Chip plants and wafer makers ship 300 mm wafers in pods (FOUPs) and shipping boxes (FOSBs). Each goes into a side-gusset barrier bag, most of the air is drawn off, and the bag is sealed. Many get a second bag. By hand this is slow, the seams vary, and people handle the film too much.

We need a semi-automated packing machine. An operator sets the carrier in place and later takes the pack away; the machine chooses, opens, fills, evacuates and seals the bag. Four kinds of ready-made, heat-sealable bag must be at hand. They are refilled from the front aisle.

The machine stands in an ISO class 6 cleanroom with air falling from the ceiling, and is wiped with alcohol. Nobody may reach moving or hot parts (ISO 13849-1, IEC 60204-1). The plant gives 400 V three-phase at 16 A, and dry air at 0.6 MPa.

| Item | Target or limit |
|---|---|
| Carrier | up to 430 wide, 350 deep, 340 mm high; 10 kg |
| Carrier seat | SEMI E57 three-pin coupling, 900 ± 10 mm above the floor |
| Bag | 470 mm wide, 400 mm gusset, 875 mm long, film up to 0.2 mm |
| Bags in store | four kinds, at least 40 of each |
| Output | at least 20 bags an hour |
| Suction in the bag | at most 10 kPa below the room |
| Seam | airtight across the mouth, at least 8 mm wide |
| Size, everything included | 2,000 wide, 4,500 long, 3,000 mm high |
| Mass | at most 1,500 kg |
| Refilling | at most 50 N by hand; whatever the operator can lean on bears 300 N |
| Build cost | at most EUR 120,000 |
| Volume | 10 machines a year |

The designer's answer:

**What the bag and carrier fix**

The bag leaves 20 mm on each side of the widest carrier. It must therefore be held open at its corners while the carrier goes in straight. The carrier seat is at 900 mm, so the bag also has to lie near that height. A second bag means that a finished pack must return to the seat, where 13 mm pins would pierce its film.

The main loads are:
- a 10 kg carrier on a long reach;
- the sealing force;
- four stocked bag trays;
- an operator leaning on a drawn tray.

**One line, front to back**

| Choice | Taken | Rejected, and why |
|---|---|---|
| Layout | bag tower in front, packing cell behind | side by side: 1,049 + 1,590 = 2,639 mm, over the 2,000 limit |
| Bag store | levels that hang from one another and close into a stack | fixed rack: its lowest tray would run into the tower's base |
| Filling | carrier moves into a standing bag | moving the mouth over the carrier: the four column axes alone weigh 52 kg |
| Air removal | flat nozzle in the mouth | chamber round the whole bag: another large lid to seal and open |
| Sealing | impulse bands | always-hot bars: the seam could not cool under pressure |

**Four bag kinds above a fixed floor**

The levels hang 310 mm apart while the arm picks. When the tray is lowered clear of the cups, the arm's top still passes 94 mm under the next level. It would just touch at a pitch of 216 mm. Even at that pitch, a fixed rack with its top tray at the hatch, 740 mm up, would have its bottom one at 740 − 3 × 216 = 92 mm, and the tower's base beam reaches up to 140 mm.

So only the top level is driven. The other three hang from it on pairs of webbing straps, and rest at a 130 mm pitch when lowered. One 750 W motor does the work of four lifts, which serves the cost aim. Through the 25:1 gearbox and 192 mm of belt per turn it lifts 2.39 N m × 2π × 0.9 / 0.00768 m = 1,760 N. I estimate the levels at 1,400 N with 8 kg of bags in each tray, and at about 1,700 N with 15 kg, which is 50 bags of the thickest film. That leaves under 4% for friction, so the full load isn't shown yet: the levels must be weighed and the motor's duty worked out, or a larger motor taken.

Every tray is refilled through the same hatch, so one lock guards all four. The hatch weighs about 52 N, and two spring balancers carry 50 N of that.

A 300 N lean on a drawn tray acts 1.56 m in front of the straps. That is 467 N m, or 234 N m on each of the level's two carriages. With the tray and 8 kg of bags I estimate 363 N m, and with 15 kg about 400, against a static rating of 570. This is why the hanging levels have long flanged carriages set against milled shoulders.

**Opening the mouth and getting the carrier in**

Four cups draw the top bag by its mouth, up the tray's rear ramp and over the deck. Deck cups hold the lower wall while a suction plate lifts the upper one. Four fingers then swing into the corners.

The upper wall stands at 1,282 mm. A 340 mm carrier enters with its top at 1,248 mm, and at 1,269 mm once the table has lifted it off the pins.

The fork has two 12 × 60 mm aluminium bars. The carrier's 100 N acts 718 mm from their root: 71,800 N mm / 14,400 mm³ = 5 MPa, with about 0.4 mm of sag in the bars. Depth is there for stiffness, not strength.

For a bagged carrier, a plate on the fork rises 20 mm and stands 7 mm above the pins. Its drive screw is self-locking, so the pack stays up when power is cut. The plate also puts the bare carrier's seat at 908 mm.

**Sealing force that stays in the bed**

Two 63 mm cylinders at 0.49 MPa push the lower jaw up with 2 × 3,117 mm² × 0.49 = 3,050 N. The cylinders and the upper jaw's columns are bolted to the same 20 mm bed, so the welded frame below carries little but weight. Each half of the force bends the bed over 320 mm. If only a 185 mm strip in front of the rear window carries it, less the cylinder bore, the stress is about 50 MPa, against a yield of about 240; fatigue at the bore's edge has yet to be calculated.

The lower jaw needs only two positions, so air suits it. The upper jaw stops at several heights and gets two servo-driven ball screws. They are rated at 2,870 N, less than the cylinders push, so their brakes must take the weld force: 1,525 N × 5 mm / 2π = 1.2 N m each, still to be checked against the motor's data.

**Sucking through a mouth that is nearly shut**

The nozzle is 56 × 4 mm with a 34 × 2.4 mm passage. Its flanks taper to 0.3 mm so that the sponge lip can follow them. The lip is squeezed by about a fifth beside the nozzle and a third over it. Once the nozzle has left, the upper jaw goes down 5.6 mm further and the bands meet the film.

The regulator is set to 5 kPa below the room, with relief at 8 kPa. With its mouth shut, the bag holds about 40 L besides the largest carrier. The dry pump could draw 100 L/min, but the nozzle's line is about 4 m of hose with a 5.5 mm bore. At 5 kPa I estimate 25 L/min through it, so suction takes about 100 s.

**Materials and processes for ten a year**

No part earns a mould or a die. The four trays come to only 40 a year.

| Pieces | Material | Process and what it asks |
|---|---|---|
| Tower, cell, beams | 6063 slotted profile | saw, drill, anodise; square ends, screws into the cores |
| Bed, jaw plates, seal bars, fork | 6061 plate and bar | mill, anodise; stock thicknesses, round inner corners |
| Levels, deck | 5052 | laser, bend, weld; carriage seats milled after welding, so all levels have one width |
| Tower skin | DC01, 2 mm | laser or punch, bend, powder coat; reliefs where bends meet |
| Trays, cabinet | 304, 1.5 mm | laser or punch, bend; cabinet corners welded |
| Station frame | 304 tube | saw, weld |
| Panes | antistatic polycarbonate | rout |
| Tray edges; table rails | UHMW-PE; acetal | mill |
| Nozzle | 316 strip | mill flanks, gun-drill, wire-cut the passage |
| Jaw lips | silicone, solid and sponge | cut strips |

Painted steel replaces stainless on the large skin panels for cost. The cell has about 13 m² of 8 mm glazing. Glass would add some 130 kg, a large part of the mass margin.

**Clean air and closed guards**

The roofs are open, the trays perforated and the bed has windows, so air can fall through. The pump is dry and the valves' exhaust is kept below the deck. Locked doors, monitored guards and two stop buttons cut torque, heat and air. Inside the cell there are escape levers and one of the stops.

**Bought parts**

Servo motors and drives, ball-screw axes, profile rails, air cylinders, cups, valve terminal, pump, impulse unit, locks and controls are catalogue items.

**Order of assembly**

1. Bolt and level the tower frame; fit the lift.
2. Slide in the levels from the rear; fit the straps and clamp the top level to the lift's belts.
3. Bolt the station frame to the tower's base, then add the bed.
4. Fit transfer, table, jaws, portal, loader and services.
5. Fit the hatch, tower front and cabinet.
6. Raise and glaze the cell, hang its doors, and close the tower's sides.
7. Test earthing and safety, teach positions, weld trial bags.

**Check against the brief**

| Target | Verdict |
|---|---|
| Carrier size | width and height met for a bare carrier: 20 mm a side, 13 mm above at the tightest point; one already in its first bag to be tested; depth open: up to 170 + 350 + 308 = 828 mm of film to the weld leaves 47 mm for lips and closed seam, yet the lip cups hold the film 58 mm behind the weld until the lips shut; to be laid out in full, and the cups moved if the film falls short |
| Carrier mass | bars met: under 10 MPa with the fork's own weight, against a yield of about 240; whole fork to be load-tested |
| Seat | met: E57 pins, 908 mm; only 2 mm in hand, so the feet must be set carefully |
| Bag size | met: trays, deck and 600 mm jaws take it; in the tray its mouth lies about 25 mm up the rear ramp |
| Store | room met, the lift's full load still to be shown: four trays; 50 flat bags, four films thick, make about 40 mm in a tray some 75 mm deep |
| Output | to be tested: about 45 s of motion and welding plus 100 s of suction leaves 35 s a bag for hand work, which is tight; a wider hose is the first remedy |
| Suction | met as set, 8 kPa at most; the regulator reaches 55 kPa, so its setting must be locked |
| Seam | width met, 10 mm; tightness to be tested, above all at the gusset folds |
| Size | met: about 1,765 × 4,080 × 2,660 mm over levers, handles, scanner and signal columns |
| Mass | estimated at 1,200 kg; to be weighed |
| Refilling effort | hatch about 2 N plus friction; trays to be tested |
| 300 N lean | carriages pass by estimate; runners and the rest to be tested, once the runners' rating and the stress in the welded level sides are known |
| Supplies | met: 0.6 MPa air; heaviest phase 2,500 W / 230 V = 11 A |
| Cleanroom, safety standards | to be tested and assessed, with alcohol on paint and antistatic panes, and a performance level for each safety function |
| Build cost | not costed, so parts and hours must be priced before release; served by the single lift, stock profile, painted skin and hand loading |

**Weak spots**

- The operator enters the cell for each carrier. A conveyor or robot would avoid that, at a higher cost. This stays open: the risk assessment must rule out a restart with someone inside.
- Flap, label and desiccant remain hand work.
- The nozzle needs about two and a half hours of machining, by estimate.
- Large sheet parts need their cut edges brushed by hand before bending.

design.py (build123d, millimetres) builds the pieces and their assembly, and ends with product, the parts list, where each made piece names the folder of its shop programs. Part 1 of 10:

FILE: design.py
"""Semi-automated bagging machine for 300 mm wafer carriers: bag tower, packing station and guard cell.

x runs to the right, y from the tower's front to the rear, z up from the floor. A pair of sizes is (from, to).
The layout near the end places each copy in the order of assembly and sets the screws; screw_holes() cuts their holes into the pieces.
The wiring after it lays the harnesses; sockets() gives the bought units their sockets and hose fittings.
"""

import math
from collections import defaultdict, namedtuple
from contextlib import contextmanager
from dataclasses import dataclass
from functools import cache
from itertools import groupby, pairwise

from build123d import *


UP, DOWN, RIGHT, LEFT, BACK, FRONT = (0, 0, 1), (0, 0, -1), (1, 0, 0), (-1, 0, 0), (0, 1, 0), (0, -1, 0)
SIDES = (1, -1)
HAND = {1: "right", -1: "left"}
CUT = Mode.SUBTRACT

# Stock
PROFILE = 45  # slotted aluminium, 45 x 45 and 45 x 90
HALF = PROFILE / 2
SLOT_MOUTH, SLOT_WIDTH, SLOT_LIP, SLOT_DEPTH = 8.2, 15, 2.5, 12
CORE_BORE, CORNER_VOID, CORNER_VOID_AT, MIDDLE_VOID = 6.8, 11, 15, (41, 24)
SHEET, THIN_SHEET, BRACKET, CORNER_GAP = 2, 1.5, 4, 0.5
BRUSHED_EDGE = 0.3  # the cut edges of large sheet pieces are brushed to this radius on both faces, and drawn square
CLEARANCE = {3: 3.4, 4: 4.5, 5: 5.5, 6: 6.6, 8: 9, 10: 11}
COARSE_CLEARANCE = {5: 5.8}  # ISO 273 coarse, for screws that lie far apart in a bought part
COUNTERBORE = {3: 6.5, 4: 8, 5: 10, 6: 11, 8: 14, 10: 18}
PITCH = {3: 0.5, 4: 0.7, 5: 0.8, 6: 1, 8: 1.25, 10: 1.5, 12: 1.75}
CAP_HEAD = {3: 5.5, 4: 7, 5: 8.5, 6: 10, 8: 13, 10: 16}
BUTTON_HEAD = {4: 7.6, 5: 9.5, 6: 10.5, 8: 14}
SHEET_THREAD, DRAWN_COLLAR = 5, 1.5  # M5 in sheet is tapped in a collar of this height
CAP, BUTTON, SUNK, FLANGED = "Cap screw", "Button screw", "Countersunk screw", "Flange bolt"
FLANGE_BOLT, FLANGE_BOLT_HEAD, FLANGE_BOLT_RIM, FLANGE_BOLT_THREAD = (6, 30), (10, 6.6), (14.2, 1.1), 18  # DIN 6921
SEAT_FIT, HOUSING_FIT, END_FLOAT = 0.012, 0.02, 0.5  # a bearing is tight on its shaft (k6), and free to slide in its housing (H7)
G18, G18_PITCH = 9.73, 0.907  # G1/8
G12, G12_PITCH = 20.96, 1.814  # G1/2
PORT_DEPTH, GALLERY, PLUG_LENGTH, FITTING_LENGTH = 12, 8, 8, 14
SENSOR_THREAD, SENSOR_PITCH, SENSOR_TAIL = 12, 1, 16

# Tower frame
POST_X, POST_Z = 500, (15, 2648)
FRONT_POST_Y, REAR_POST_Y = 162.5, 1077.5
POST_IN, POST_OUT = POST_X - HALF, POST_X + HALF
FRAME_Y = (FRONT_POST_Y - PROFILE, REAR_POST_Y + PROFILE)
BAY_Y = (FRONT_POST_Y + PROFILE, REAR_POST_Y - PROFILE)
SIDE_RAIL_Z = (37.5, 1013, 1978)
CABINET_RAIL_Z, REAR_RAIL_Z = (2010, 2480), (1430, 2527.5)
FOOT_SEAT, FOOT_TOP, FOOT_BASE, FOOT_STUD, TOWER_FOOT_X, TOWER_FOOT_TOP = 50, 70, 45, 12, 280, 100
FLAT_Z, FLAT_HEIGHT, FLAT_THICK = (305, 1075, 1840), 90, 20
FLAT_POCKET, FLAT_POCKET_AT, FLAT_POCKET_DEPTH = (44, 21), 34, 9

# Magazine lift
LIFT_Y, UPRIGHT_Z = 575, (85, 2100)
UPRIGHT_OUT = POST_IN - FLAT_THICK
UPRIGHT_IN = UPRIGHT_OUT - PROFILE
LIFT_RAIL_Y, LIFT_RAIL_Z = LIFT_Y + HALF, (230, 2010)
LIFT_RISE = 1105  # the floor of tray 1 rises past the pick cups
BELT_X, BELT_Y, BELT_WIDTH = 420, 470, 30
IDLER_Z, SHAFT_Z, SHAFT_D, JOURNAL_D, JOURNAL_LENGTH = 159, 2055, 20, 17, 13
BELT_PITCH, PULLEY_TEETH, BELT_BACK, BELT_LAND, BELT_TOOTH = 8, 24, 1.5, 0.7, 3.3  # HTD 8M
PULLEY_R = BELT_PITCH * PULLEY_TEETH / (2 * math.pi)
PULLEY_FLANGE, PULLEY_WIDTH, PULLEY_HUB = 70, 38, (44, 14)
KEY, KEY_LENGTH, KEY_SEAT = 6, 28, 3.5  # DIN 6885 A
HEAD_PLATE, IDLER_PLATE, BEARING_PLATE_HEIGHT, BEARING_SHOULDER = 16, 12, 90, 35
IDLER_PLATE_TOP, IDLER_SLACK, IDLER_TAKE_UP, TENSION_SCREW, TENSION_HEAD = 76, 10, 4, 35, 4
IDLER_COLLAR, IDLER_HEAD, IDLER_SPACER_BORE, IDLER_PIN = 28, 4, SHAFT_D + 0.5, UPRIGHT_OUT - BELT_X + PULLEY_WIDTH / 2 + 0.2
LIMIT_SENSOR_Y, LIMIT_SENSOR_DROP, LIMIT_SENSOR_GAP, PANEL_SENSOR_Y = 1015, (30, 15), 1.5, 217
BEARING_PLATE_Y = (-40, LIFT_Y + PROFILE - BELT_Y)
GEARBOX, GEARBOX_WIDTH, GEARBOX_FOOT, GEARBOX_INPUT, GEARBOX_RATIO, GEARBOX_SCREW_X = 120, 90, 140, 120, 25, 58
GEARBOX_FOOT_THICK, SHAFT_BEARING, SPINDLE_BEARING = 12, (40, 12), (32, 9)  # 6203 and 6002
REST_X, REST_WIDTH, REST_HEIGHT = 360, 35, 40
STACK_REST, STACK_REST_STEP, STACK_REST_SCREW = (78, 60), (30, 20), 40  # reach and height; the step passes under the side flat

# Levels and trays; heights count from the tray's underside
LEVEL_PITCH, HANG_PITCH, LOWEST_TRAY_Z, TOP_TRAY_Z = 130, 310, 285, 740
TRAY_Z = [LOWEST_TRAY_Z + k * LEVEL_PITCH for k in range(3)] + [TOP_TRAY_Z]
LIFT_DROP = TOP_TRAY_Z - TRAY_Z[2] - LEVEL_PITCH
TRAY_Y, TRAY_TRAVEL = 590, 700
PAN_WIDTH, PAN_LENGTH, PAN_HEIGHT = 520, 1040, 47
PERFORATION, PERFORATION_PITCH, PERFORATIONS = 20, 60, (7, 15)
EDGE_WIDTH, EDGE_LENGTH, EDGE_HEIGHT, END_BLOCK, EDGE_LEG, EDGE_LEG_DEPTH = 548, 1048, 30, 55, 12, 37
SCOOP, SCOOP_DEPTH, GRIP_RECESS = 316, 16, 432
EDGE_HOLE, EDGE_HOLE_X, EDGE_HOLE_SPAN, EDGE_HOLES = 6, 7, 690, 4
GRIP_WIDTH, GRIP_BAR, GRIP_SCREW_X, END_BLOCK_SCREW, END_LEG = 118, (430, 22), 200, (243, 28), (30, 25)
STOP_Y, STOP_SIZE = 170, (400, 30, 60)
RAMP_LENGTH, RAMP_WIDTH = 75, 490  # the pan's rear end, up which a bag is drawn
TRAY_SENSOR, TRAY_SENSOR_X = (40, 36, 22), -255
LEVEL_PLATE_Z, LEVEL_HALF, LEVEL_Y, LEVEL_WINDOW = (-14, -6), 335, (75, 1105), (520, 900)
LEVEL_EAR_Y, LEVEL_EAR_X = (495, 1075), 430
STRAP_RELIEF = 2  # the plate's edge lies this far behind the welded side's face, so that the strap hangs clear of it
LEVEL_SIDE, LEVEL_SIDE_HEIGHT, LEVEL_SIDE_Y, LEVEL_SIDE_BEND = 8, 60, 540, 12
SEAT_STOCK, HORN_MARGIN, HORN_END, HORN_HALF, TWIN_CARRIAGE = 2, 1.5, 645, 38, 90  # the carriages' seat on a level side
SEAT_WALL = LEVEL_SIDE - SEAT_STOCK
LEVEL_SIDE_Z = LEVEL_PLATE_Z[1] + LEVEL_SIDE_HEIGHT / 2
RUNNER_BAR, RUNNER_BAR_HEIGHT = 8, 50
RUNNER_LENGTH, RUNNER_HEIGHT, RUNNER_WIDTH, RUNNER_Y, RUNNER_Z, RUNNER_SCREW_Y = 900, 45, 19, 85, 22, 350
STRAP_X, STRAP_Y, STRAP_WIDTH, STRAP_THICK = 413, 890, 32, 2
STRAP_BEAD, STRAP_CLAMP, BEAD_GROOVE, STRAP_SCREW_PITCH = 8, 12, (18.4, 6.2), 38
STACK_POST_D, STACK_POST_Y = 16, 1055
BELT_LUG_X, BELT_LUG_THICK, BELT_LUG_SCREW_X, BELT_CLAMP, BELT_SCREW_X = (334, 453), 20, (346, 366), 15, 24
CLAMP_TEETH, CLAMP_ROOT, CLAMP_GROOVE, CLAMP_CHANNEL = 7, 2, (6, 3.7), (BELT_WIDTH + 1, BELT_BACK + BELT_LAND - 0.1)  # width and depth
CLAMP_Z = IDLER_Z + ((TOP_TRAY_Z + LEVEL_SIDE_Z - IDLER_Z) // BELT_PITCH + 0.5) * BELT_PITCH  # on a tooth of the belt

# Profile rails 20 and 25 and their carriages
Rail = namedtuple("Rail", "width height waist sink screw gap top")  # a carriage reaches from gap to top
RAIL_20, RAIL_25 = Rail(20, 17.5, 14.6, (9.5, 8.5), 5, 4.6, 30), Rail(23, 22, 16.5, (11, 9), 6, 5.5, 36)
RAIL_END, RAIL_PITCH, SLOT_BAR = 15, 60, (14, 6)
Carriage = namedtuple("Carriage", "rail width length block holes screw")
CARRIAGE, LIFT_CARRIAGE = Carriage(RAIL_20, 44, 77.5, 50.5, (32, 36), 5), Carriage(RAIL_25, 48, 84, 58, (35, 35), 6)
LEVEL_CARRIAGE = Carriage(RAIL_25, 70, 104.6, 78.6, (57, 45), 8)  # bears 570 N m at rest; a 300 N lean on a full, drawn tray gives 363
CARRIAGE_X, CARRIAGE_TOP = UPRIGHT_IN - RAIL_25.top, RAIL_20.top

# Servo motors
Servo = namedtuple("Servo", "square circle spigot flange shaft reach screw")
SERVO_60, SERVO_80 = Servo(60, 70, 50, 7.5, 14, 30, 5), Servo(80, 90, 70, 8, 19, 35, 6)
MOTORS = {"Lift motor": (SERVO_80, 150), "Portal motor": (SERVO_60, 136), "Transfer motor": (SERVO_60, 100), "Loader motor": (SERVO_60, 100)}  # size and length
TORQUES_400W, TORQUES_750W, EFFICIENCY = (1.27, 3.8), (2.39, 7.2), 0.9  # rated and peak, N m
COUPLING_D, COUPLING_LENGTH, COUPLING_HUB = 40, 44, 14

# Tower skin
TOWER_HALF = POST_OUT + SHEET
COVER_Z, COVER_DEPTH, WINDOW_HALF = (10, 2550), 157, 392
HATCH_NOTCH, HATCH_OPENING = 435, (660, 1025)
COVER_SCREW_X, COVER_SIDE_SCREW_Z = 405, range(87, 2500, 396)
LOWER_SCREW_Z, UPPER_SCREW_Z = (66, 298, 530), (1082, 1242)
STRIP_HEIGHT, STRIP_Z, STRIP_SCREW_X = 60, (40, 1055, 1268), (-346, -112, 112, 346)
LEDGE_STRIP_Z, LEDGE_STRIP_SCREW_Z = (530, 658), 557
FRONT_PANE, FRONT_PANE_WIDTH, LOWER_PANE_Z, UPPER_PANE_Z = 10, 850, (20, 592), (1030, 1322)
LEDGE_HALF, LEDGE_DEPTH, LEDGE_NOSE, LEDGE_DROP, LEDGE_FLANGE = 480, 60, 24, 75, 18
FASCIA_HALF, FASCIA_DEPTH, FASCIA_Z, FASCIA_FLANGE = POST_IN + SHEET, 65, (1298.5, 1941), 22
CHEEK_Z, CHEEK_SCREW_Y, CHEEK_SCREW_Z = (1942, 2550), -38, 169
CHEEK_BRACKET, CHEEK_BRACKET_Y, CHEEK_BRACKET_HEIGHT = 8, (-52, 205), 380
SWITCH_COVER_X, SWITCH_COVER_DEPTH, SWITCH_COVER_TOP, SWITCH_COVER_FLANGE = (-470, -396), 20, 1029, 31
RIM_Z, RIM_WIDTH, RIM_LENGTH, RIM_RETURN, RIM_FRONT_HALF, RIM_SCREW_X = (2552, 2652), 100, 1245, 335, 372, 350
REAR_PANEL_Z, REAR_PANEL_SCREW_X, IONISER_SCREW_X = (1407.5, 2550), (-380, 380), 316
RIM_SCREW_Z = (2575, 2637)

# Hatch
HATCH_WIDTH, HATCH_HEIGHT, HATCH_Y = 842, 198, (-11.5, 3.5)
HATCH_TRAVEL = HATCH_OPENING[1] - HATCH_OPENING[0] - HATCH_HEIGHT
HATCH_MIDDLE = HATCH_OPENING[0] + HATCH_HEIGHT / 2
HATCH_WINDOW, HATCH_WINDOW_Z, HATCH_PANE, HATCH_REBATE = (766, 106), 102, 4, 8
HATCH_SIDE_HOLE, HATCH_SIDE_HOLE_Z = (6, 10), HATCH_OPENING[0] + 20
HANDLE_Z, HANDLE_HALF, HANDLE_D, HANDLE_REACH, HANDLE_LUG = 841, 304, 26, 62, 16
PLUNGER_X, PLUNGER_Z, PLUNGER_THREAD, PLUNGER_PIN = 378, 840, 22, 6
PLUNGER_HOLE, PLUNGER_CATCH = PLUNGER_PIN + 1, 4  # the pin drops into its upper slot this far before the hatch meets its stop
BALANCER, BALANCER_Z, ROPE_D, ROPE_OUTLET, ROPE_BUSH, ROPE_END = (70, 70, 27), 1025, 1.5, 26, (8, 4), (5, 7, 17)
HATCH_PLATE, HATCH_PLATE_Z, HATCH_PLATE_WIDTH, GAUGE_X, GAUGE_Z = 6, (828, 1075), 840, 92, 876
JAMB_Z, HATCH_RUNNER_X, HATCH_RUNNER_HEIGHT, HATCH_RUNNER_WEB = (635, 1060), (395, 515), 150, 8
TONGUE_WIDTH, TONGUE_Y = (SLOT_MOUTH - 0.3, SLOT_WIDTH - 1), (-0.15, SLOT_LIP + 0.15, 8)  # neck and head of the runner
HATCH_SCREW_X, HATCH_SCREW_Z, GAUGE_THICK, GAUGE_SCREW_PITCH, JAMB_SCREW_Z = 408, 55, 8, 12, (650, 1045)
GAUGE_CHANNEL = (GRIP_WIDTH + 22, 6)  # the trays' grips pass through it
GUARD_SENSOR, SENSOR_SCREW_PITCH = (26, 37, 18), 14
HATCH_LOCK, HATCH_LOCK_Z, HATCH_LOCK_SCREWS, KEEPER, KEEPER_SCREW_PITCH = ((-20, 120), (-21, 19), 40), 720, (30, 90), (40, 36, 18), 26
BOLT_D, BOLT_THROW, BOLT_COLLAR = 10, 10, (14, 4)
SENSOR_SOCKET, SENSOR_LEAD_X = (GUARD_SENSOR[0] / 2, -13, 13), 75  # its M8 socket, and the hole that takes its cable through a rail

# Side panels; heights count from a panel's upper edge
PANEL_Y = (159, 1074)
LOWER_PANEL_Z, UPPER_PANEL_Z, TOP_PANEL_Z = (30, 1011.5), (1014.5, 1976.5), (1979.5, 2550)
SIDE_WINDOW_WIDTH, SIDE_WINDOW_TOP, SIDE_WINDOW_SILL, SIDE_PANE, PANE_LAP = 734, 126, 80, 8, 24
WINDOW_SCREW_X, WINDOW_SCREW_END = (-322, -102, 102, 322), 44
RECESS_X, RECESS_Z, RECESS_FLANGE, RECESS_CUT, RECESS_DEPTH = 206, 62, (160, 78), (128, 52), 22
LOCK_X, LOCK_Z, LOCK_HOLE, LOCK_LENGTH = 335, 38, 20, 23
CAM_GRIP, CAM_LENGTH, CAM_WIDTH, CAM_RAMP = SHEET + HALF - SLOT_MOUTH / 2, 25, 18, (5, 1.5)  # the cam bears on the slot's outer lip and ends 4 under its floor
PANEL_TILT, HOOK_DEPTH = 4, 10
TOP_PANEL_SCREW_Z, STIFFENER_SCREW_X = (2064, 2462), 349

# Cabinet
CABINET, CABINET_FRONT, DOOR_FACE, DOOR_DEPTH = 600, -70, -92, 20
CABINET_Z = FASCIA_Z[1] + CABINET / 2
CABINET_OPENING = ((-278, 250), 556)
CABINET_PIVOT, CABINET_HINGE_Z, HINGE_KNUCKLE, HINGE_PIN = (291.5, -83), 220, 20, 12
CABINET_LOCK, CABINET_CAM = (-260, 205), 28
MOUNTING_PLATE, PLATE_FLANGE, PLATE_RISE, PLATE_SCREW_X, FLOOR_SCREW = (510, 540), 55, 12, 230, (200, -35)
COLLAR_HEIGHT, COLLAR_LAND, COLLAR_BEND, SEAL_WIDTH, SEAL_THICK = 15, 2, 14, 14, 8
EARTH_STUD_X, EARTH_STUD_DEPTH, EARTH_STUD_DROP, HINGE_FOOT = 215, 150, 120, (-26, -16)
TOP_DUCT_Y, MIDDLE_DUCT_Y, CABINET_DUCT_LENGTH = 205, -5, 500
CABINET_DUCTS = {"Top duct": (TOP_DUCT_Y, (30, 80)), "Middle duct": (MIDDLE_DUCT_Y, (40, 80))}
DIN_RAIL_LENGTH, DIN_RAIL_HEIGHT, DIN_RAIL_WEB, DEVICE_GAP, COOLING_GAP, BREAKER_POLE = 490, 7.5, 1, 1, 20, 17
RAIL_FACE = THIN_SHEET + PLATE_RISE + SHEET + DIN_RAIL_HEIGHT
DECKS = (38, 51, 63)  # heights of the terminals above the rail: inner wires, cables from the left, cables from the right
TERMINAL_PITCH, TERMINAL_END, PARTITION = 5, 2, "|"
TERMINALS = {  # one net a terminal, with three clamps in each edge; a dash is a spare. Neutrals are bridged, earths are joined by the rail
    "Terminal row": "L1 L2 L3 N PE L1-SWITCHED L2-SWITCHED L3-SWITCHED L2-PUMP - - -".split(),
    "Drive terminal row": "+24V 0V STO1 STO2 LOWER UPPER DONE COMMON ALARM1 ALARM2 | | | L1-SWITCHED N PE L2-SWITCHED N PE L3-SWITCHED N PE PE".split(),
}
Device = namedtuple("Device", "width height depth nose shoulder")
DEVICES = {
    "Pump starter": Device(45, 90, 97, 51, 68), "Circuit breaker": Device(53.4, 85, 68, 45, 44), "Contactor": Device(45, 85, 97, 51, 68),
    "Power supply": Device(85, 125, 128, 110, 115), "Fuse module": Device(54, 90, 110, 60, 90),
    "Controller": Device(80, 100, 80, 60, 72), "IO module": Device(70, 100, 80, 60, 72), "Safety controller": Device(180, 100, 115, 80, 95), "Network switch": Device(74, 100, 80, 90, 76),
    **{piece: Device(len(nets) * TERMINAL_PITCH + 2 * TERMINAL_END, 70, 80, 24, 70) for piece, nets in TERMINALS.items()},
}
DEVICE_ROWS = {
    100: ["Power supply", "Circuit breaker", "Circuit breaker", "Pump starter", "Contactor", "Contactor", "Terminal row"],
    -120: ["Network switch", "Controller", "IO module", "Safety controller", "Fuse module"],
}

# Operator's parts
TOUCH_FRAME, TOUCH_CUT, TOUCH_VIEW, TOUCH_PROUD, TOUCH_DEPTH = (330, 245), (310, 221), (261, 163), 6, 60  # 12 inch panel
TOUCH_Z, STOP_BUTTON, STOP_HOLE, STOP_COLLAR = 1649, (307, 1487), 22.3, 75
COLUMN_X, COLUMN_Y, COLUMN_Z, COLUMN_D, LENS_HEIGHT, SOUNDER_HEIGHT = 575, 78, 2356, 70, 58, 72
COLUMN_BRACKET, COLUMN_SCREW_Z, COLUMN_GROMMET_Z, GROMMET_HOLE = 5, (2272, 2292), 2212, 20
SCANNER_X, SCANNER_Z, SCANNER_NOSE, SCANNER_GROMMET, HOLDER_FLOOR = 478, 1240, (58, 42), (498, 668), 5
SCANNER_HEAD = [(34, 58, 42, 0), (54, 63, 51, 6), (74, 65, 54, 13), (94, 64, 52, 19), (114, 58, 45, 22), (134, 44, 32, 22)]  # from the cover, width, height, rise
SCANNER_GRIP = [(16, 40, 52, 100), (-22, 36, 46, 114), (-60, 33, 41, 128), (-98, 30, 38, 142)]  # rise, width, depth, from the cover
SCANNER_HEEL, SCANNER_TRIGGER = (34, (-114, -94), (110, 166)), (16, [(-2, 74), (-2, 100), (-34, 104), (-30, 88)])
LEAD_D, LEAD_BOOT, LEAD_OUT = 5, (12, 30), 150
LEAD_COIL, LEAD_COIL_R, LEAD_TURNS, LEAD_LOOP, LEAD_LOOP_R = ((0, -345, 114), (34, -565, 58)), 9, 26, (67, -672, 35), 68

# Guard cell
CELL_X, CELL_TOP = 772.5, 2520
CELL_POST_Y = (1100, 2225, 2700, 3825)
CELL_IN, CELL_OUT = CELL_X - HALF, CELL_X + HALF
WIDE_BAY, NARROW_BAY = CELL_POST_Y[1] - CELL_POST_Y[0] - PROFILE, CELL_POST_Y[2] - CELL_POST_Y[1] - PROFILE
SILL_Z, WAIST_Z, LINTEL_Z, CROWN_Z = 77.5, 1110, 2142.5, CELL_TOP - HALF
REAR_STEP, TIE_RAIL_Z = 15, (135, 2440)  # cross rails lie off the long ones, so that their bolts pass
PANE, PANE_BITE = 8, 11.5
DOOR_GAP, DOOR_WAIST_Z = 3, 1095
DOOR_Z = (SILL_Z + HALF + DOOR_GAP, LINTEL_Z - HALF - 5)
DOOR_WIDTH = WIDE_BAY - 2 * DOOR_GAP
HINGE_Z, HINGE_HEIGHT, HINGE_LEAF, HINGE_THICK, HINGE_PIVOT = (230, 1095, 1985), 52, 44, 8, 8
LEVER_HUB, LEVER_LENGTH, LEVER_REACH, LEVER_TURN, TONGUE = 56.5, 120, 100, 50, 72  # the hub counts from the door's edge
LOCK_CASE_HEIGHT, LOCK_CASE_DEPTH, HANDLE_CASE_X, LOCK_CASE_X = 112, 56, (-100, 55), (62, 232)
ESCAPE_CASE_X, ESCAPE_LEVER_Z, ESCAPE_COLLAR = (-100, 40), (85, 101), (28, (20, 26))
ESCAPE_SQUARE, ESCAPE_BORE, ESCAPE_REACH = 8, 13, 32  # its shaft through the door
GUARD_OPENING, GUARD_LIFT, GUARD_TONGUE = WAIST_Z - SILL_Z - PROFILE, 5, (1000, 8, SLOT_DEPTH + 4)
GUARD_HEIGHT = GUARD_OPENING - GUARD_LIFT
GUARD_SENSOR_GAP = GUARD_LIFT + 0.5  # from a sensor to its target
GUARD_SENSOR_NOSE = (PROFILE + GUARD_LIFT - GUARD_SENSOR_GAP) / 2  # from the screws to the active face
REAR_GUARD_WIDTH = 2 * CELL_IN - 2 * DOOR_GAP
GUARD_HANDLE, GUARD_HANDLE_REACH, GUARD_CLIP_INSET, GUARD_SENSOR_X = 200, 48, 80, {"Side": 355, "Rear": -275}
HANDLE_SCREW_X, LOCK_SCREW_Z, LOCK_BUTTON_X, LOCK_BUTTON_PITCH, DOOR_STOP_Z = -70, 40, 120, 34, 1800
DOOR_STOP, GUARD_HANDLE_POST = ((-55, 15), 40, 6), 28
INFILL_X, INFILL_SCREW_PITCH, INFILL_HEIGHT = (TOWER_HALF + 1, CELL_OUT), 297.5, 1229
CENTRE_Y, CENTRE_PANEL_DEPTH, CENTRE_PANEL_SCREW_Z, PANEL_DUCT_Z = (CELL_POST_Y[1] + CELL_POST_Y[2]) / 2, 38, (400, 1900), (240, 1460)
SHELF_Z, SHELF_REACH, SHELF_WIDTH, SHELF_NOSE, SHELF_FOOT, SHELF_SCREW = (905, 1037), 62, 420, 14, 20, (190, 9)
LOCK_CABLE_X, LOCK_GROMMET_Z, SENSOR_LEAD_Y, BULKHEAD = 130, 975, -CORNER_VOID_AT, 22
STOP_BOX, STOP_BOX_Z, STOP_BOX_SCREWS = (44, 110, 42), 1300, 92  # inside the cell
MAIN_SWITCH, MAIN_SWITCH_Z, MAIN_SWITCH_PLATE, MAIN_SWITCH_GLAND = (90, 120, 90), 1700, 67, (20, 20)  # in the supply panel

# Station frame
TUBE, TUBE_WALL, TUBE_CORNER, SOLE, BED_PAD = 60, 4, 6, 10, (40, 10)
LEG_X, LEG_Y = 345, (FRAME_Y[1] + PROFILE + TUBE / 2, 2755)
LOW_TUBE_Z, MIDDLE_TUBE_Y = 165, 2170
BED_Z, BED_HALF, BED_Y, BED_SCREWS, BED_CORNER, BED_WINDOW_CORNER = (680, 700), 460, (1170, 2880), 3, 10, 30
TOP_TUBE_Z = BED_Z[0] - BED_PAD[1] - TUBE / 2
EYE_BOLT_X, EYE_BOLT_Y = 430, (1260, 2790)
BED_WINDOWS = [((0, 1530), (300, 420)), ((40, 2570), (440, 170))]
FLOOR_Y, FLOOR_THICK = (1235, 2200), 8
FLOOR_Z = LOW_TUBE_Z + TUBE / 2 + FLOOR_THICK
DRIVE_BOX, DRIVE_BOX_AT, DRIVE_COUNT, DRIVE_PITCH, DRIVE_ROW = (620, 400, 230), (70, 1640), 4, 120, 100
DRIVE, DRIVE_DUCT, DRIVE_DUCT_Y, DRIVE_DUCT_LENGTH, DRIVE_RAIL_Y, DRIVE_RAIL_LENGTH = (100, 140, 180), (60, 100), -60, 560, -152, 140
DRIVE_MOUNT_LENGTH = DRIVE_COUNT * DRIVE_PITCH
DRIVE_DECKS, DRIVE_SUPPLY, DRIVE_CONTROL, DRIVE_BUS = (24, 52, 73), 114, 140, 162  # inner wires, cables from the front, cables to the rear
IMPULSE, IMPULSE_AT, AIR_UNIT, VALVE_TERMINAL = (170, 160, 150), (-130, 2060), (214, 53, 68), (320, 90)
IMPULSE_HOLES, AIR_UNIT_HOLES, VALVE_HOLES, UNIT_LUG, VALVE_BASE, LID_LAP = 182, (236, 28), 300, 4, 30, 30
VALVES, EJECTORS, VALVE_PITCH, VALVE_TOP, INPUT_Z, INPUT_PITCH = 8, 4, 22, 68, 38, 30
PUMP_AT, PUMP_FEET, PUMP_BASE, PUMP_HALF, PUMP_AXIS, PUMP_INLET = (-180, 1510), (186, 215), 10, 215, 135, (0, -170, 290)
PUMP_BOX, IMPULSE_BOX, MAINS_GLAND = ((-130, -60), (90, 170), (100, 170)), ((80, 120), (-65, -5), (110, 150)), (19, 22)  # closed terminal boxes, and an M16 gland
REGULATOR, REGULATOR_SPIGOT, VACUUM_SENSOR, VACUUM_SENSOR_AT, VACUUM_INPUT_X = 50, 12, (16, 36), (33, 20), -60
AIR_MODULE_X = (-81, -27, 27, 81)  # lockable inlet, filter-regulator, and two dump valves in series
AIR_PLATE, AIR_PLATE_Y, AIR_UNIT_Z, VALVES_Z = (380, 530, 6), 1950, 500, 290

# Ball screw axes of transfer and portal
AXIS, AXIS_END, AXIS_BELL, SLIDER_FACE, SLIDER_LENGTH, SLIDER_HOLES = 80, 30, 60, 55, 110, (60, 80)
PORTAL_X, PORTAL_LENGTH, OPENER_Y, SEAL_Y = 420, 1135, 2255, 2400
PORTAL_SPINDLE, PORTAL_LEAD, FEED_SPINDLE, FEED_LEAD = 16, 5, 20, 20
PORTAL_OUT, SLIDER_X = PORTAL_X + AXIS / 2, PORTAL_X - SLIDER_FACE
END_PLATE, END_PLATE_HEIGHT = 12, 110
BEAM_HALF = SLIDER_X - END_PLATE
TIE_Z, TIE_HEIGHT, TIE_THICK = 1800, 60, 8
BRACE_FOOT, BRACE_HEAD, BRACE_WIDTH = (1400, 690), (OPENER_Y, 1730), 40

# Transfer
TRANSFER_X, TRANSFER_Y, TRANSFER_LENGTH, TRANSFER_PARK = -330, 1230, 1590, 1600
TRANSFER_RANGE = (TRANSFER_Y + AXIS_END + SLIDER_LENGTH / 2 - TRANSFER_PARK, TRANSFER_Y + TRANSFER_LENGTH - AXIS_END - SLIDER_LENGTH / 2 - TRANSFER_PARK)
TRANSFER_FRONT_SCREWS, TRANSFER_REAR_SCREWS = ([(TRANSFER_X + s * SLIDER_HOLES[0] / 2, TRANSFER_Y + y) for s in SIDES] for y in (AXIS_END / 2, TRANSFER_LENGTH - AXIS_END / 2))
TRANSFER_SLOT = (11, CLEARANCE[6])  # in the bed: the axis's rear screws may lie 2.5 either way
ARM_X, ARM_REACH, ARM_STEM, ARM_TOE = (-347, -332), 300, 56, 20
PICK_Z, PICK_BAR_Z, PICK_BAR_WIDTH, PICK_BAR_END, PICK_PORT_X = 900, (985, 1005), 40, 220, -295
CUP_X, CUP_HEIGHT = (-195, -65, 65, 195), 31
STEM_LENGTH = PICK_BAR_Z[0] - PICK_Z - CUP_HEIGHT

# Deck and table
DECK_Z, DECK_HALF, DECK_Y = (870, 880), 290, (1200, 2355)
APRON, APRON_ANGLE, APRON_BEND = 75, 30, 15  # the deck's front end slopes down under the trays' ramps
DECK_POST_X, DECK_POST_Y, DECK_POST_D = 200, (1330, 2250), 25
MOUTH_CUP_Y, HEEL_CUP_Y, CUP_POCKET, CUP_BAR = 2325, 1800, 36, (470, 50, 40)
CUP_HOLDER, CUP_STUD, CUP_PORT = 16, (6, 8), 10  # a cup holder with its port at the side
CUP_SEAT_Z = DECK_Z[1] + 1 - CUP_HEIGHT
CUP_GALLERY_Z, VACUUM, CARRIER_WEIGHT = CUP_SEAT_Z - 10, 0.8, 100  # bar under the room's pressure; N
PACK_Y, BAG_GUSSET = 2000, 400  # the carrier's centre in the bag, and the open mouth's height
TABLE_RAIL_X, TABLE_RAIL, TABLE_RAIL_CHAMFER = 177.5, (35, 340), 2
TABLE_PLATE, TABLE_STROKE, TABLE_ROD_Y, TABLE_ROD = (390, 300, 12), 50, 120, 190
TABLE_CYLINDER, TABLE_CYLINDER_LENGTH, TABLE_CYLINDER_HOLES, TABLE_PORT = 65.5, 95, 46.5, 8.2  # ISO 21287, 50 x 50
TABLE_Z, TABLE_PORTS = BED_Z[1] + TABLE_CYLINDER_LENGTH + 8, (TABLE_PORT, TABLE_CYLINDER_LENGTH - TABLE_PORT)
GUIDE_ROD_D, BUSH_D, BUSH_LENGTH, BUSH_FIT = 20, 28, 30, 0.05  # drawn-shell ball bush KH2030, oversize for an H7 bore
JAW_THROTTLE, TABLE_THROTTLE = (22, 24), (14, 18)  # diameter and height on the port

# Opener and tuckers
SUCTION_Z, SUCTION_HALF, SUCTION_Y = (1430, 1450), 245, (1830, 2345)
SUCTION_WINDOW, SUCTION_INLET_Y = (330, (-230, 30)), 2115
SUCTION_CUPS = [(x, MOUTH_CUP_Y) for x in CUP_X] + [(x, y) for x in (CUP_X[0], CUP_X[-1]) for y in (1870, 2090)]
OPENER_BEAM_Y, OPENER_Z = 2179, SUCTION_Z[1] + HALF
OPENER_DROP = SUCTION_Z[0] - CUP_HEIGHT - DECK_Z[1] - 2
TUCKER_X, TUCKER_Z, TUCKER_STROKE, TUCKER_BODY, TUCKER_TIP = 402, 1080, 150, (36, 82, 200), 255
BLADE_THICK, TUCKER_YOKE, TUCKER_HOLES, BLADE_HOLES = 3, 12, ((16.5, -13), (-16.5, -43)), ((-8, 20), (8, 20))
TUCKER_Y = OPENER_Y + AXIS / 2 + TUCKER_BODY[0] / 2

# Jaws
JAW_PLATE_Z, JAW_PLATE_HALF, JAW_PLATE_Y, JAW_TONGUE = (815, 835), 310, (-35, 130), (60, 292)
JAW_STROKE, JAW_CYLINDER_X, JAW_ROD_X, JAW_ROD, ROD_EXTENSION = 175, 100, 190, 355, 27
CYLINDER, CYLINDER_LENGTH, CYLINDER_CAP, CYLINDER_HOLES, CYLINDER_COLLAR, ROD_SHOULDER, ROD_THREAD = 75, 121 + JAW_STROKE, 40.5, 56.5, 45, 37, 32  # ISO 15552, bore 63
JAW_PORTS = (CYLINDER_CAP / 2 - CYLINDER_LENGTH, -CYLINDER_CAP / 2)
JAW_FORCE = 3050  # N, of both cylinders at 0.49 MPa
SEAL_BAR, SEAL_SCREW_X = (600, 40, 36), (-270, -50, 50, 270)
WELD_LINE, CUSHION, GRIP_LINE, SOFT_STRIP, SPONGE_LIP, BAND = -8, (16, 6), 10, (14, 20), (14, 30), (10, 0.2)
SEAL_FACE, BAND_BLOCK, BAND_CLAMP, BAND_CLAMP_Z, BAND_BLOCK_SCREW_Z = 41, (12, 20, 32), (12, 5), -7, -16
BAND_SPRING, BAND_SPRING_GAP, BAND_SPRING_PRELOAD = 0.8, 8, 8  # the preload in degrees
UPPER_FACE_Z, FINGER_PLATE, UPPER_JAW_DROP = 1330, 10, 455
UPPER_JAW_Z = UPPER_FACE_Z + SEAL_FACE + FINGER_PLATE + PROFILE
FINGER_X, FINGER_TIP_Y, LOWER_FINGER, UPPER_FINGER = 232, 2425, 80, 135
LIP_CUP_X, LIP_CUP_Y, LIP_CUP_STEM, LIP_REST = 90, 2450, 20, 30
SWIVEL, SWIVEL_HEIGHT, SWIVEL_HOLES, FINGER_Z, UPPER_FINGER_Z = 40, 37, 28, (49, 53), (59, 63)
NOZZLE_SLIDE, NOZZLE_SLIDE_Y, NOZZLE_STROKE, NOZZLE_PARK = (30, 250, 26), 2565, 120, 2625
NOZZLE, NOZZLE_BLOCK, FILM = (56, 115, 4), (56, 50, 16), 0.2
NOZZLE_SEAT, NOZZLE_BLOCK_HOLES, NOZZLE_SLIDE_HOLES = 34, ((-11, 12), (11, 12)), 226
NOZZLE_RISE = SEAL_FACE + FILM + NOZZLE[2] / 2 - NOZZLE_SEAT  # it lies flat on the lower film, over the soft strip
NOZZLE_BACK, NOZZLE_EDGE, NOZZLE_BORE, NOZZLE_SOCKET = 36, 0.3, (34, 2.4), (34, 3, 13)

# Loader
LOADER_PARK, LOADER_STROKE, FORK_REACH = 3650, 850, 800
LOADER_Z = BED_Z[1] + PROFILE
SADDLE_X, SADDLE_LENGTH, SADDLE_TOP, SADDLE_CARRIAGE_Y, BUFFER = (-52, 45), 165, 62, 43, 20
LOADER_Y = (LOADER_PARK - LOADER_STROKE - SADDLE_LENGTH / 2 - BUFFER, LOADER_PARK + SADDLE_LENGTH / 2 + BUFFER)
SPINDLE_X, SPINDLE_Z = -26, 34  # from the beam's top
SPINDLE_PASSAGE, BRACKET_SPIGOT, CIRCLIP_GROOVE = 24, 40, 14.3
LOADER_PLATE, LOADER_PLATE_X, LOADER_PLATE_Z, BUFFER_Z, MOTOR_BRACKET = 15, (-60, 45), (-45, 66), 46, 103
NUT_D, NUT_LENGTH, NUT_FLANGE, NUT_CIRCLE = 39, 37, (62, 46, 10), 50
NUT_SEAT, SADDLE_STEP = (NUT_D + 0.05, NUT_LENGTH + 1), -1
LOADER_SOLE, LOADER_LEG_Y, LOADER_FOOT_X, LOADER_SCREW_Y = (300, 60, 12), 3700, 120, (2800, 2860)
LOCK_NUT_Z = (30, 40)  # M15 x 1, from the spindle's shoulder
NEST_Y, FORK_Z, FORK_THICK, FORK_HALF, FORK_Y = LOADER_PARK - FORK_REACH, 900, 12, 140, (-115, 330)
NEST_PINS, PIN_D, PIN_HEIGHT = ((115, -80), (-115, -80), (0, 120)), 12, 13  # SEMI E57 kinematic coupling
FORK_BAR, FORK_BAR_HEIGHT, FORK_BAR_Y, FORK_FOOT, NEST_STOP, NEST_STOP_HEIGHT, NEST_LEAD_IN = 12, 60, 195, 15, 20, 28, 8
PIN_SHANK, PIN_SHANK_LENGTH, PIN_FIT, PRESENCE_X, PRESENCE_TAIL = 8, 11, 0.03, -170, 40
FORK_FOOT_HOLES, FORK_BAR_HOLES, FORK_PLATE_SCREW_Y = [(x, y) for x in (-43, HALF) for y in (-35, 35)], 135, (215, 310)
PACK_PLATE_THICK, PACK_PLATE_GAP, PIN_PASSAGE = 8, 10, PIN_D + 2
NEST_Z = FORK_Z + PACK_PLATE_THICK  # the pins' feet, level with the lowered pack plate
PACK_LIFT, PACK_LIFT_Y, PACK_LIFT_SCREWS, PACK_SLIDE, PACK_STROKE = (80, 60, 150), 290, (50, 18), (30, 80), 20
PACK_SLIDE_Y = PACK_LIFT_Y - (PACK_LIFT[1] + PACK_SLIDE[0]) / 2

# Drag chains
Chain = namedtuple("Chain", "inner_height inner_width height width radius pitch")
BIG_CHAIN, SMALL_CHAIN = Chain(25, 57, 35, 73, 75, 46), Chain(12, 30, 18, 40, 38, 26)
CHAIN_REACH = BIG_CHAIN.radius + BIG_CHAIN.height / 2
CHAIN_X = 523.5
CHAIN_OUT = CHAIN_X + BIG_CHAIN.width / 2
OPENER_FRONT, JAW_FRONT = OPENER_BEAM_Y - PROFILE, SEAL_Y - 42
CHAIN_END_RISE, END_LINK, END_CHEEK = 244, 30, 10
OPENER_CHAIN = (1868, OPENER_Z + CHAIN_END_RISE, 1290)  # heights of the loop's centre, the moving and the fixed end
JAW_CHAIN, LOWER_CHAIN = (1727, UPPER_JAW_Z + CHAIN_END_RISE, 1470), (738, 520, 380)
CHAIN_ARM_RISE, CHAIN_GAP, CHAIN_SCREW, LOWER_CHAIN_BRACKET, LOWER_ARM_SCREW_X = (215, 295), 1, 15, 5, (270, 295)
LOWER_BRACKET_HEIGHT, LOWER_BRACKET_TAIL = 80, 165
TRANSFER_CHAIN_X, TRANSFER_CHAIN, CHAIN_SLIT = -252, (2242, 1615, 2000), 16  # at full stroke one link still lies straight beyond the end link
TAB_Y, TAB_WINDOW, TAB_TIE_Y = (-120, 45), (-42, 8), 22
LOADER_CHAIN_X, LOADER_CHAIN, LOADER_CHAIN_TOP = 90, (3235, 3720, 3290), LOADER_Z + SADDLE_TOP
CHAIN_TRAY_Y, CHAIN_TRAY_X, CHAIN_TRAY_FLANGE, CHAIN_TRAY_LANE, CHAIN_TRAY_INSET = (2790, 3360), 155, 28, 135, 40
CHAIN_TRAY_Z = LOADER_CHAIN_TOP - CHAIN_GAP - 2 * SMALL_CHAIN.radius - SMALL_CHAIN.height
CHAIN_TONGUE, CHAIN_TIE, TIE_MOUNT = 24, 14, 7  # beyond a chain's end; the height at which its cables are tied

# Ducts (width and height) and the lanes of the cables in them
TRUNKING, MINI_DUCT, FLOOR_DUCT, BED_RISER, COLUMN_DUCT, DUCT_WALL = (40, 40), (25, 25), (120, 60), (40, 80), (64, 40), 1.5
GLAND_HOLE, GLAND_LENGTH, GLAND_Z, CHEEK_LANE_X = 40, 18, CABINET_Z + MIDDLE_DUCT_Y, 405
ROOF_X, ROOF_Z, ROOF_DUCT_Y = POST_OUT - TRUNKING[0] / 2, SIDE_RAIL_Z[2] + HALF + TRUNKING[1] / 2, (320, 880)
RISER_X, RISER_Y, RISER_Z = POST_IN - TRUNKING[1] / 2, REAR_POST_Y + HALF, (400, 1940)
DROP_X, DROP_Y, DROP_Z = POST_IN - MINI_DUCT[1] / 2, FRONT_POST_Y - HALF, (350, 1880)
FASCIA_LANE_Y, FASCIA_LANE_Z, FASCIA_DUCT_X = SHEET + TRUNKING[1] / 2 - FASCIA_DEPTH, 1415, (-80, 400)
LANE_Z, FLOOR_DUCT_X, FLOOR_DUCT_START, FLOOR_LANE = LOW_TUBE_Z - (TUBE + FLOOR_DUCT[1]) / 2, -396, 1400, 40
CROSS_Y, CROSS_DUCT_END = SEAL_Y + (AXIS + COLUMN_DUCT[1]) / 2, 660
MOTOR_LANE_X, HOSE_LANE_X, COLUMN_DUCT_TOP, CABLE_HOLE = 400, 432, 1760, 26
TABLE_HOSE_X, PICK_HOSE_Y, REAR_PORT_Y = -100, 1950, {"pump": 1850, "pick": 1885, "table": 1925, "switch": 2075}
WALL_LANE_X, REAR_LANE_Y = CELL_IN - MINI_DUCT[1] / 2, CELL_POST_Y[3] - HALF - MINI_DUCT[1] / 2
SUPPLY_DUCT_Z, CROWN_DUCT_Y, EAVES_Z = (1860, CROWN_Z + HALF), (1370, 2380), 2575
BREAKOUT, OUTLET_ROOM, TIE_HOLE, TIE_HOLE_PITCH = 60, 7, 6, 14
VALVE_OUTLET = (60, FLOOR_DUCT[0] - 2 * (FLOOR_LANE + DUCT_WALL))  # in the floor duct, for the valves' four cables


# ---------------------------------------------------------------- Features


def ends(size):
    """(from, to) of a size that is given so, or as one centred length."""
    return sorted(size) if isinstance(size, tuple) else (-size / 2, size / 2)


def span(pair):
    return pair[1] - pair[0]


def middle(pair):
    return (pair[0] + pair[1]) / 2


def spread(first, last, count):
    return [first + (last - first) * k / (count - 1) for k in range(count)]


def corners(width, height):
    return [(a * width / 2, b * height / 2) for a in SIDES for b in SIDES]


def at(x=0, y=0, z=0, up=UP, side=None):
    """A place with its z along up and its x along side. On a wall, its y points upward unless side says otherwise."""
    return Plane((x, y, z), x_dir=side or (RIGHT if up[2] else (-up[1], up[0], 0)), z_dir=up).location


def block(x, y, z, mode=Mode.ADD, radius=0):
    """A rectangle, with round corners if a radius is given, extruded along z."""
    x, y, z = ends(x), ends(y), ends(z)
    with BuildSketch(Plane.XY.offset(z[0])) as outline:
        with Locations((middle(x), middle(y))):
            RectangleRounded(span(x), span(y), radius) if radius else Rectangle(span(x), span(y))
    extrude(outline.sketch, span(z), mode=mode)


def disc(diameter, z, *centres, mode=Mode.ADD, plane=Plane.XY):
    """Circles, extruded along the plane's normal."""
    z = ends(z)
    with BuildSketch(plane.offset(z[0])) as outline:
        with Locations(*(centres or [(0, 0)])):
            Circle(diameter / 2)
    extrude(outline.sketch, span(z), mode=mode)


def plate(points, z, mode=Mode.ADD, radius=0, plane=Plane.XY):
    """A polygon, extruded along the plane's normal."""
    z = ends(z)
    with BuildSketch(plane.offset(z[0])) as outline:
        Polygon(*points, align=None)
        if radius:
            fillet(outline.vertices(), radius)
    extrude(outline.sketch, span(z), dir=plane.z_dir, mode=mode)


def slots(length, width, z, *centres, turn=0, mode=CUT, plane=Plane.XY):
    z = ends(z)
    with BuildSketch(plane.offset(z[0])) as outline:
        with Locations(*(centres or [(0, 0)])):
            SlotOverall(length, width, rotation=turn)
    extrude(outline.sketch, span(z), mode=mode)

def hexagon(across_flats, z, mode=Mode.ADD, plane=Plane.XY):
    with BuildSketch(plane.offset(z[0])) as outline:
        RegularPolygon(across_flats / 2, 6, major_radius=False)
    extrude(outline.sketch, span(z), mode=mode)


def turned(*points, mode=Mode.ADD):
    """A section of (radius, z) points, revolved about z."""
    with BuildSketch(Plane.XZ) as section:
        Polygon(*points, align=None)
    revolve(section.sketch, Axis.Z, mode=mode)


def folded(path, z, thick=SHEET, plane=Plane.XY, radius=None):
    """Bent sheet, extruded along the plane's normal. The path is one face; the metal lies to its left. The inner radius is one thickness unless given."""
    z, near = ends(z), [Vector(*point) for point in path]
    ways = [(b - a).normalized() for a, b in zip(near, near[1:])]
    lefts = [Vector(-way.Y, way.X) for way in ways]
    far = [point + (a + b) * (thick / (1 + a.dot(b))) for point, a, b in zip(near, lefts[:1] + lefts, lefts + lefts[-1:])]
    with BuildSketch(plane.offset(z[0])) as section:
        Polygon(*near, *far[::-1], align=None)
        for k in range(1, len(path) - 1):
            inner, outer = (far[k], near[k]) if ways[k - 1].cross(ways[k]).Z > 0 else (near[k], far[k])
            fillet(section.vertices().sort_by_distance(outer)[0], (radius or thick) + thick)
            fillet(section.vertices().sort_by_distance(inner)[0], radius or thick)
    extrude(section.sketch, span(z), dir=plane.z_dir)


def pan(width, length, depth, thick):
    """Sheet on z = 0 with four walls folded up, and a relief at each corner."""
    x, y, bend = width / 2, length / 2, 2 * thick
    folded([(-x, depth), (-x, 0), (x, 0), (x, depth)], length - 2 * bend, thick, Plane.XZ)
    folded([(-y, depth), (-y, 0), (y, 0), (y, depth)], width - 2 * bend, thick, Plane.YZ)
    for s in SIDES:
        block((s * x, s * (x - thick)), length - bend - 2 * CORNER_GAP, (bend, depth))
        block(width, (s * y, s * (y - thick)), (bend, depth))


def gabled_hood(width, reach, nose, drop, foot, gap=0):
    """Sheet in front of a wall at y = 0: a top on z = 0, a nose, a slope back to the wall and a foot on it. Gables folded from the top close its ends."""
    x, bend, inset = width / 2, 2 * SHEET, SHEET + CORNER_GAP
    slope = (drop - nose) / (reach - SHEET)
    front, rear, under = bend - reach, -gap, nose - inset * math.hypot(1, slope)
    folded([(rear, 0), (-reach, 0), (-reach, -nose), (-SHEET, -drop), (-SHEET, -drop - foot)], width, plane=Plane.YZ)
    for s in SIDES:
        block((s * (x - bend), s * x), (-reach, 0), (-bend, 0), CUT)
    folded([(x, -2 * bend), (x, 0), (-x, 0), (-x, -2 * bend)], (-front - CORNER_GAP, -rear), plane=Plane.XZ)
    for s in SIDES:
        edge = front + CORNER_GAP
        plate([(edge, -bend), (rear, -bend), *[(y, -under - slope * (y + reach)) for y in (rear, edge)]], (s * x, s * (x - SHEET)), plane=Plane.YZ)


def gland_hole(place):
    """In the wall behind that place."""
    disc(GLAND_HOLE, (-SHEET, 0), mode=CUT, plane=Plane(place))


def sockets(piece):
    """The round sockets, glands and push-in fittings that the wiring gives this bought unit."""
    for point, way, diameter, length in dict.fromkeys(SOCKETS[piece]):
        disc(diameter, (-1, length), plane=Plane(point, z_dir=way))


def tie_saddle(height):
    """A bundle lies on it along x; the cable tie passes through its tunnel."""
    with BuildPart(mode=Mode.PRIVATE) as saddle:
        block(14, 8, (0, height))
        block(9, 8, (height - 4, height - 1.5), CUT)
    return saddle.part


def screw_holes(piece):
    """The drawn collars, clearance holes, counterbores, countersinks, tapped holes and captive screws that the layout gives this piece."""
    for point, way, d, length, sunk in CAPTIVE[piece]:
        face = Plane(point, z_dir=way)
        disc(COUNTERBORE[d], (0, sunk), mode=CUT, plane=face)
        disc(CAP_HEAD[d], (sunk - d, sunk), plane=face)
        disc(d, (sunk, sunk + length), plane=face)
        hexagon(0.8 * d, (sunk - d, sunk - d / 2), CUT, face)
    for point, way in COLLARS[piece]:
        disc(SHEET_THREAD + SHEET, (0, DRAWN_COLLAR), plane=Plane(point, z_dir=way))
    for shape in dict.fromkeys(hole[2:] for hole in HOLES[piece]):
        diameter, depth, mouth, mouth_depth, kind, _ = shape
        with Locations(*[Plane(hole.at, z_dir=hole.way) for hole in HOLES[piece] if hole[2:] == shape]):
            on_face = (Align.CENTER, Align.CENTER, Align.MIN)
            Cylinder(diameter / 2, depth, align=on_face, mode=CUT)
            if kind == "counterbored":
                Cylinder(mouth / 2, mouth_depth, align=on_face, mode=CUT)
            if kind == "countersunk":
                Cone(mouth / 2, mouth / 2 - mouth_depth, mouth_depth, align=on_face, mode=CUT)


@cache
def profile_section(cells, smooth):
    """45 wide in x and one or two cells high in y, with a T-slot in each cell's outer faces. On the smooth sides of x the slots are closed."""
    rise = (cells - 1) * HALF
    mouths = [Location((s * HALF, y), 90 - 90 * s) for s in SIDES for y in {-rise, rise}] + [Location((0, s * cells * HALF), 90 * s) for s in SIDES]
    with BuildSketch() as section:
        RectangleRounded(PROFILE, cells * PROFILE, 3)
        with Locations(*mouths):
            Rectangle(2 * SLOT_LIP, SLOT_MOUTH, mode=CUT)
            with Locations((-(SLOT_LIP + SLOT_DEPTH) / 2, 0)):
                Rectangle(SLOT_DEPTH - SLOT_LIP, SLOT_WIDTH, mode=CUT)
        for s in smooth:
            with Locations((s * (HALF - SLOT_LIP / 2), 0)):
                Rectangle(SLOT_LIP, 2 * rise + SLOT_WIDTH)
        with GridLocations(2 * CORNER_VOID_AT, 2 * (CORNER_VOID_AT + rise), 2, 2):
            Rectangle(CORNER_VOID, CORNER_VOID, mode=CUT)
        with GridLocations(0, PROFILE, 1, cells):
            Circle(CORE_BORE / 2, mode=CUT)
        if cells == 2:
            Rectangle(*MIDDLE_VOID, mode=CUT)
    return section.sketch


def through_core(hole, cells):
    """A thread in a slot's floor runs out in the core's bore; if it is wider than that, in the slot behind."""
    at, way = Vector(hole.at), Vector(hole.way)
    if hole.kind != "tapped" or abs(way.Z) > 0.5:
        return hole
    core = -at.dot(way) - (cells - 1) * HALF * abs(way.Y)
    return hole._replace(depth=max(hole.depth, core - 2) if hole.diameter < CORE_BORE else core + HALF - SLOT_DEPTH)


def profile_bar(piece, length, cells=1, smooth=()):
    """A sawn length along z."""
    SECTIONS[piece] = (cells, smooth)
    HOLES[piece] = [through_core(hole, cells) for hole in HOLES[piece]]
    with BuildPart() as bar:
        extrude(profile_section(cells, smooth), length)
        screw_holes(piece)
    return bar.part


def flat_piece(piece, x, y, thick, radius=0):
    """A rectangular plate, bar or pane on z = 0."""
    with BuildPart() as flat:
        block(x, y, (0, thick), radius=radius)
        screw_holes(piece)
    return flat.part


def round_bar(piece, diameter, length):
    with BuildPart() as bar:
        disc(diameter, (0, length))
        chamfer(bar.edges().filter_by(GeomType.CIRCLE), 0.5)
        screw_holes(piece)
    return bar.part


def square_tube(piece, length):
    with BuildPart() as tube:
        block(TUBE, TUBE, (0, length), radius=TUBE_CORNER)
        block(TUBE - 2 * TUBE_WALL, TUBE - 2 * TUBE_WALL, (0, length), CUT, TUBE_CORNER - TUBE_WALL)
        screw_holes(piece)
    return tube.part


def ring(bore, diameter, width):
    with BuildPart() as part:
        disc(diameter, (0, width))
        disc(bore, (0, width), mode=CUT)
    return part.part


# ---------------------------------------------------------------- Standard parts


def make_cap_screw(d, length):
    with BuildPart() as screw:
        turned((0, -length), (d / 2, -length), (d / 2, 0), (CAP_HEAD[d] / 2, 0), (CAP_HEAD[d] / 2, d), (0, d))
        hexagon(0.8 * d, (d / 2, d), CUT)
    return screw.part


def make_button_screw(d, length):
    rim, high = BUTTON_HEAD[d] / 2, 0.55 * d
    with BuildPart() as screw:
        turned((0, -length), (d / 2, -length), (d / 2, 0), (rim, 0), (0.93 * rim, 0.4 * high), (0.5 * rim, high), (0, high))
        hexagon(0.6 * d, (0.4 * high, high), CUT)
    return screw.part


def make_countersunk_screw(d, length):
    with BuildPart() as screw:
        turned((0, -length), (d / 2, -length), (d / 2, -0.62 * d), (1.12 * d, 0), (0, 0))
        hexagon(0.6 * d, (-0.44 * d, 0), CUT)
    return screw.part


def make_flange_bolt():
    (d, length), (flats, high), (rim, edge) = FLANGE_BOLT, FLANGE_BOLT_HEAD, FLANGE_BOLT_RIM
    with BuildPart() as bolt:
        turned((0, -length), (d / 2, -length), (d / 2, 0), (rim / 2, 0), (rim / 2, edge), (d / 2, 2.5 * edge), (0, 2.5 * edge))
        hexagon(flats, (0, high))
    return bolt.part


def make_set_screw():
    with BuildPart() as screw:
        disc(6, (-10, 0))
        hexagon(3, (-3, 0), CUT)
    return screw.part


def make_screw_plug():
    """DIN 906, R1/8."""
    with BuildPart() as plug:
        disc(G18, (-PLUG_LENGTH, 0))
        hexagon(5, (-4, 0), CUT)
    return plug.part


def levelling_foot(top):
    with BuildPart() as foot:
        turned((0, 0), (FOOT_BASE / 2, 0), (FOOT_BASE / 2, 5), (13, 16), (8, 21), (0, 21))
        hexagon(17, (21, 28))
        disc(FOOT_STUD, (28, top))
        hexagon(18, (FOOT_SEAT - 10, FOOT_SEAT))  # lock nut
    return foot.part


def make_levelling_foot():
    return levelling_foot(FOOT_TOP)


def make_tower_foot():
    """Its stud keeps the whole 21 of the base beam's core when it is screwed out by 15."""
    return levelling_foot(TOWER_FOOT_TOP)
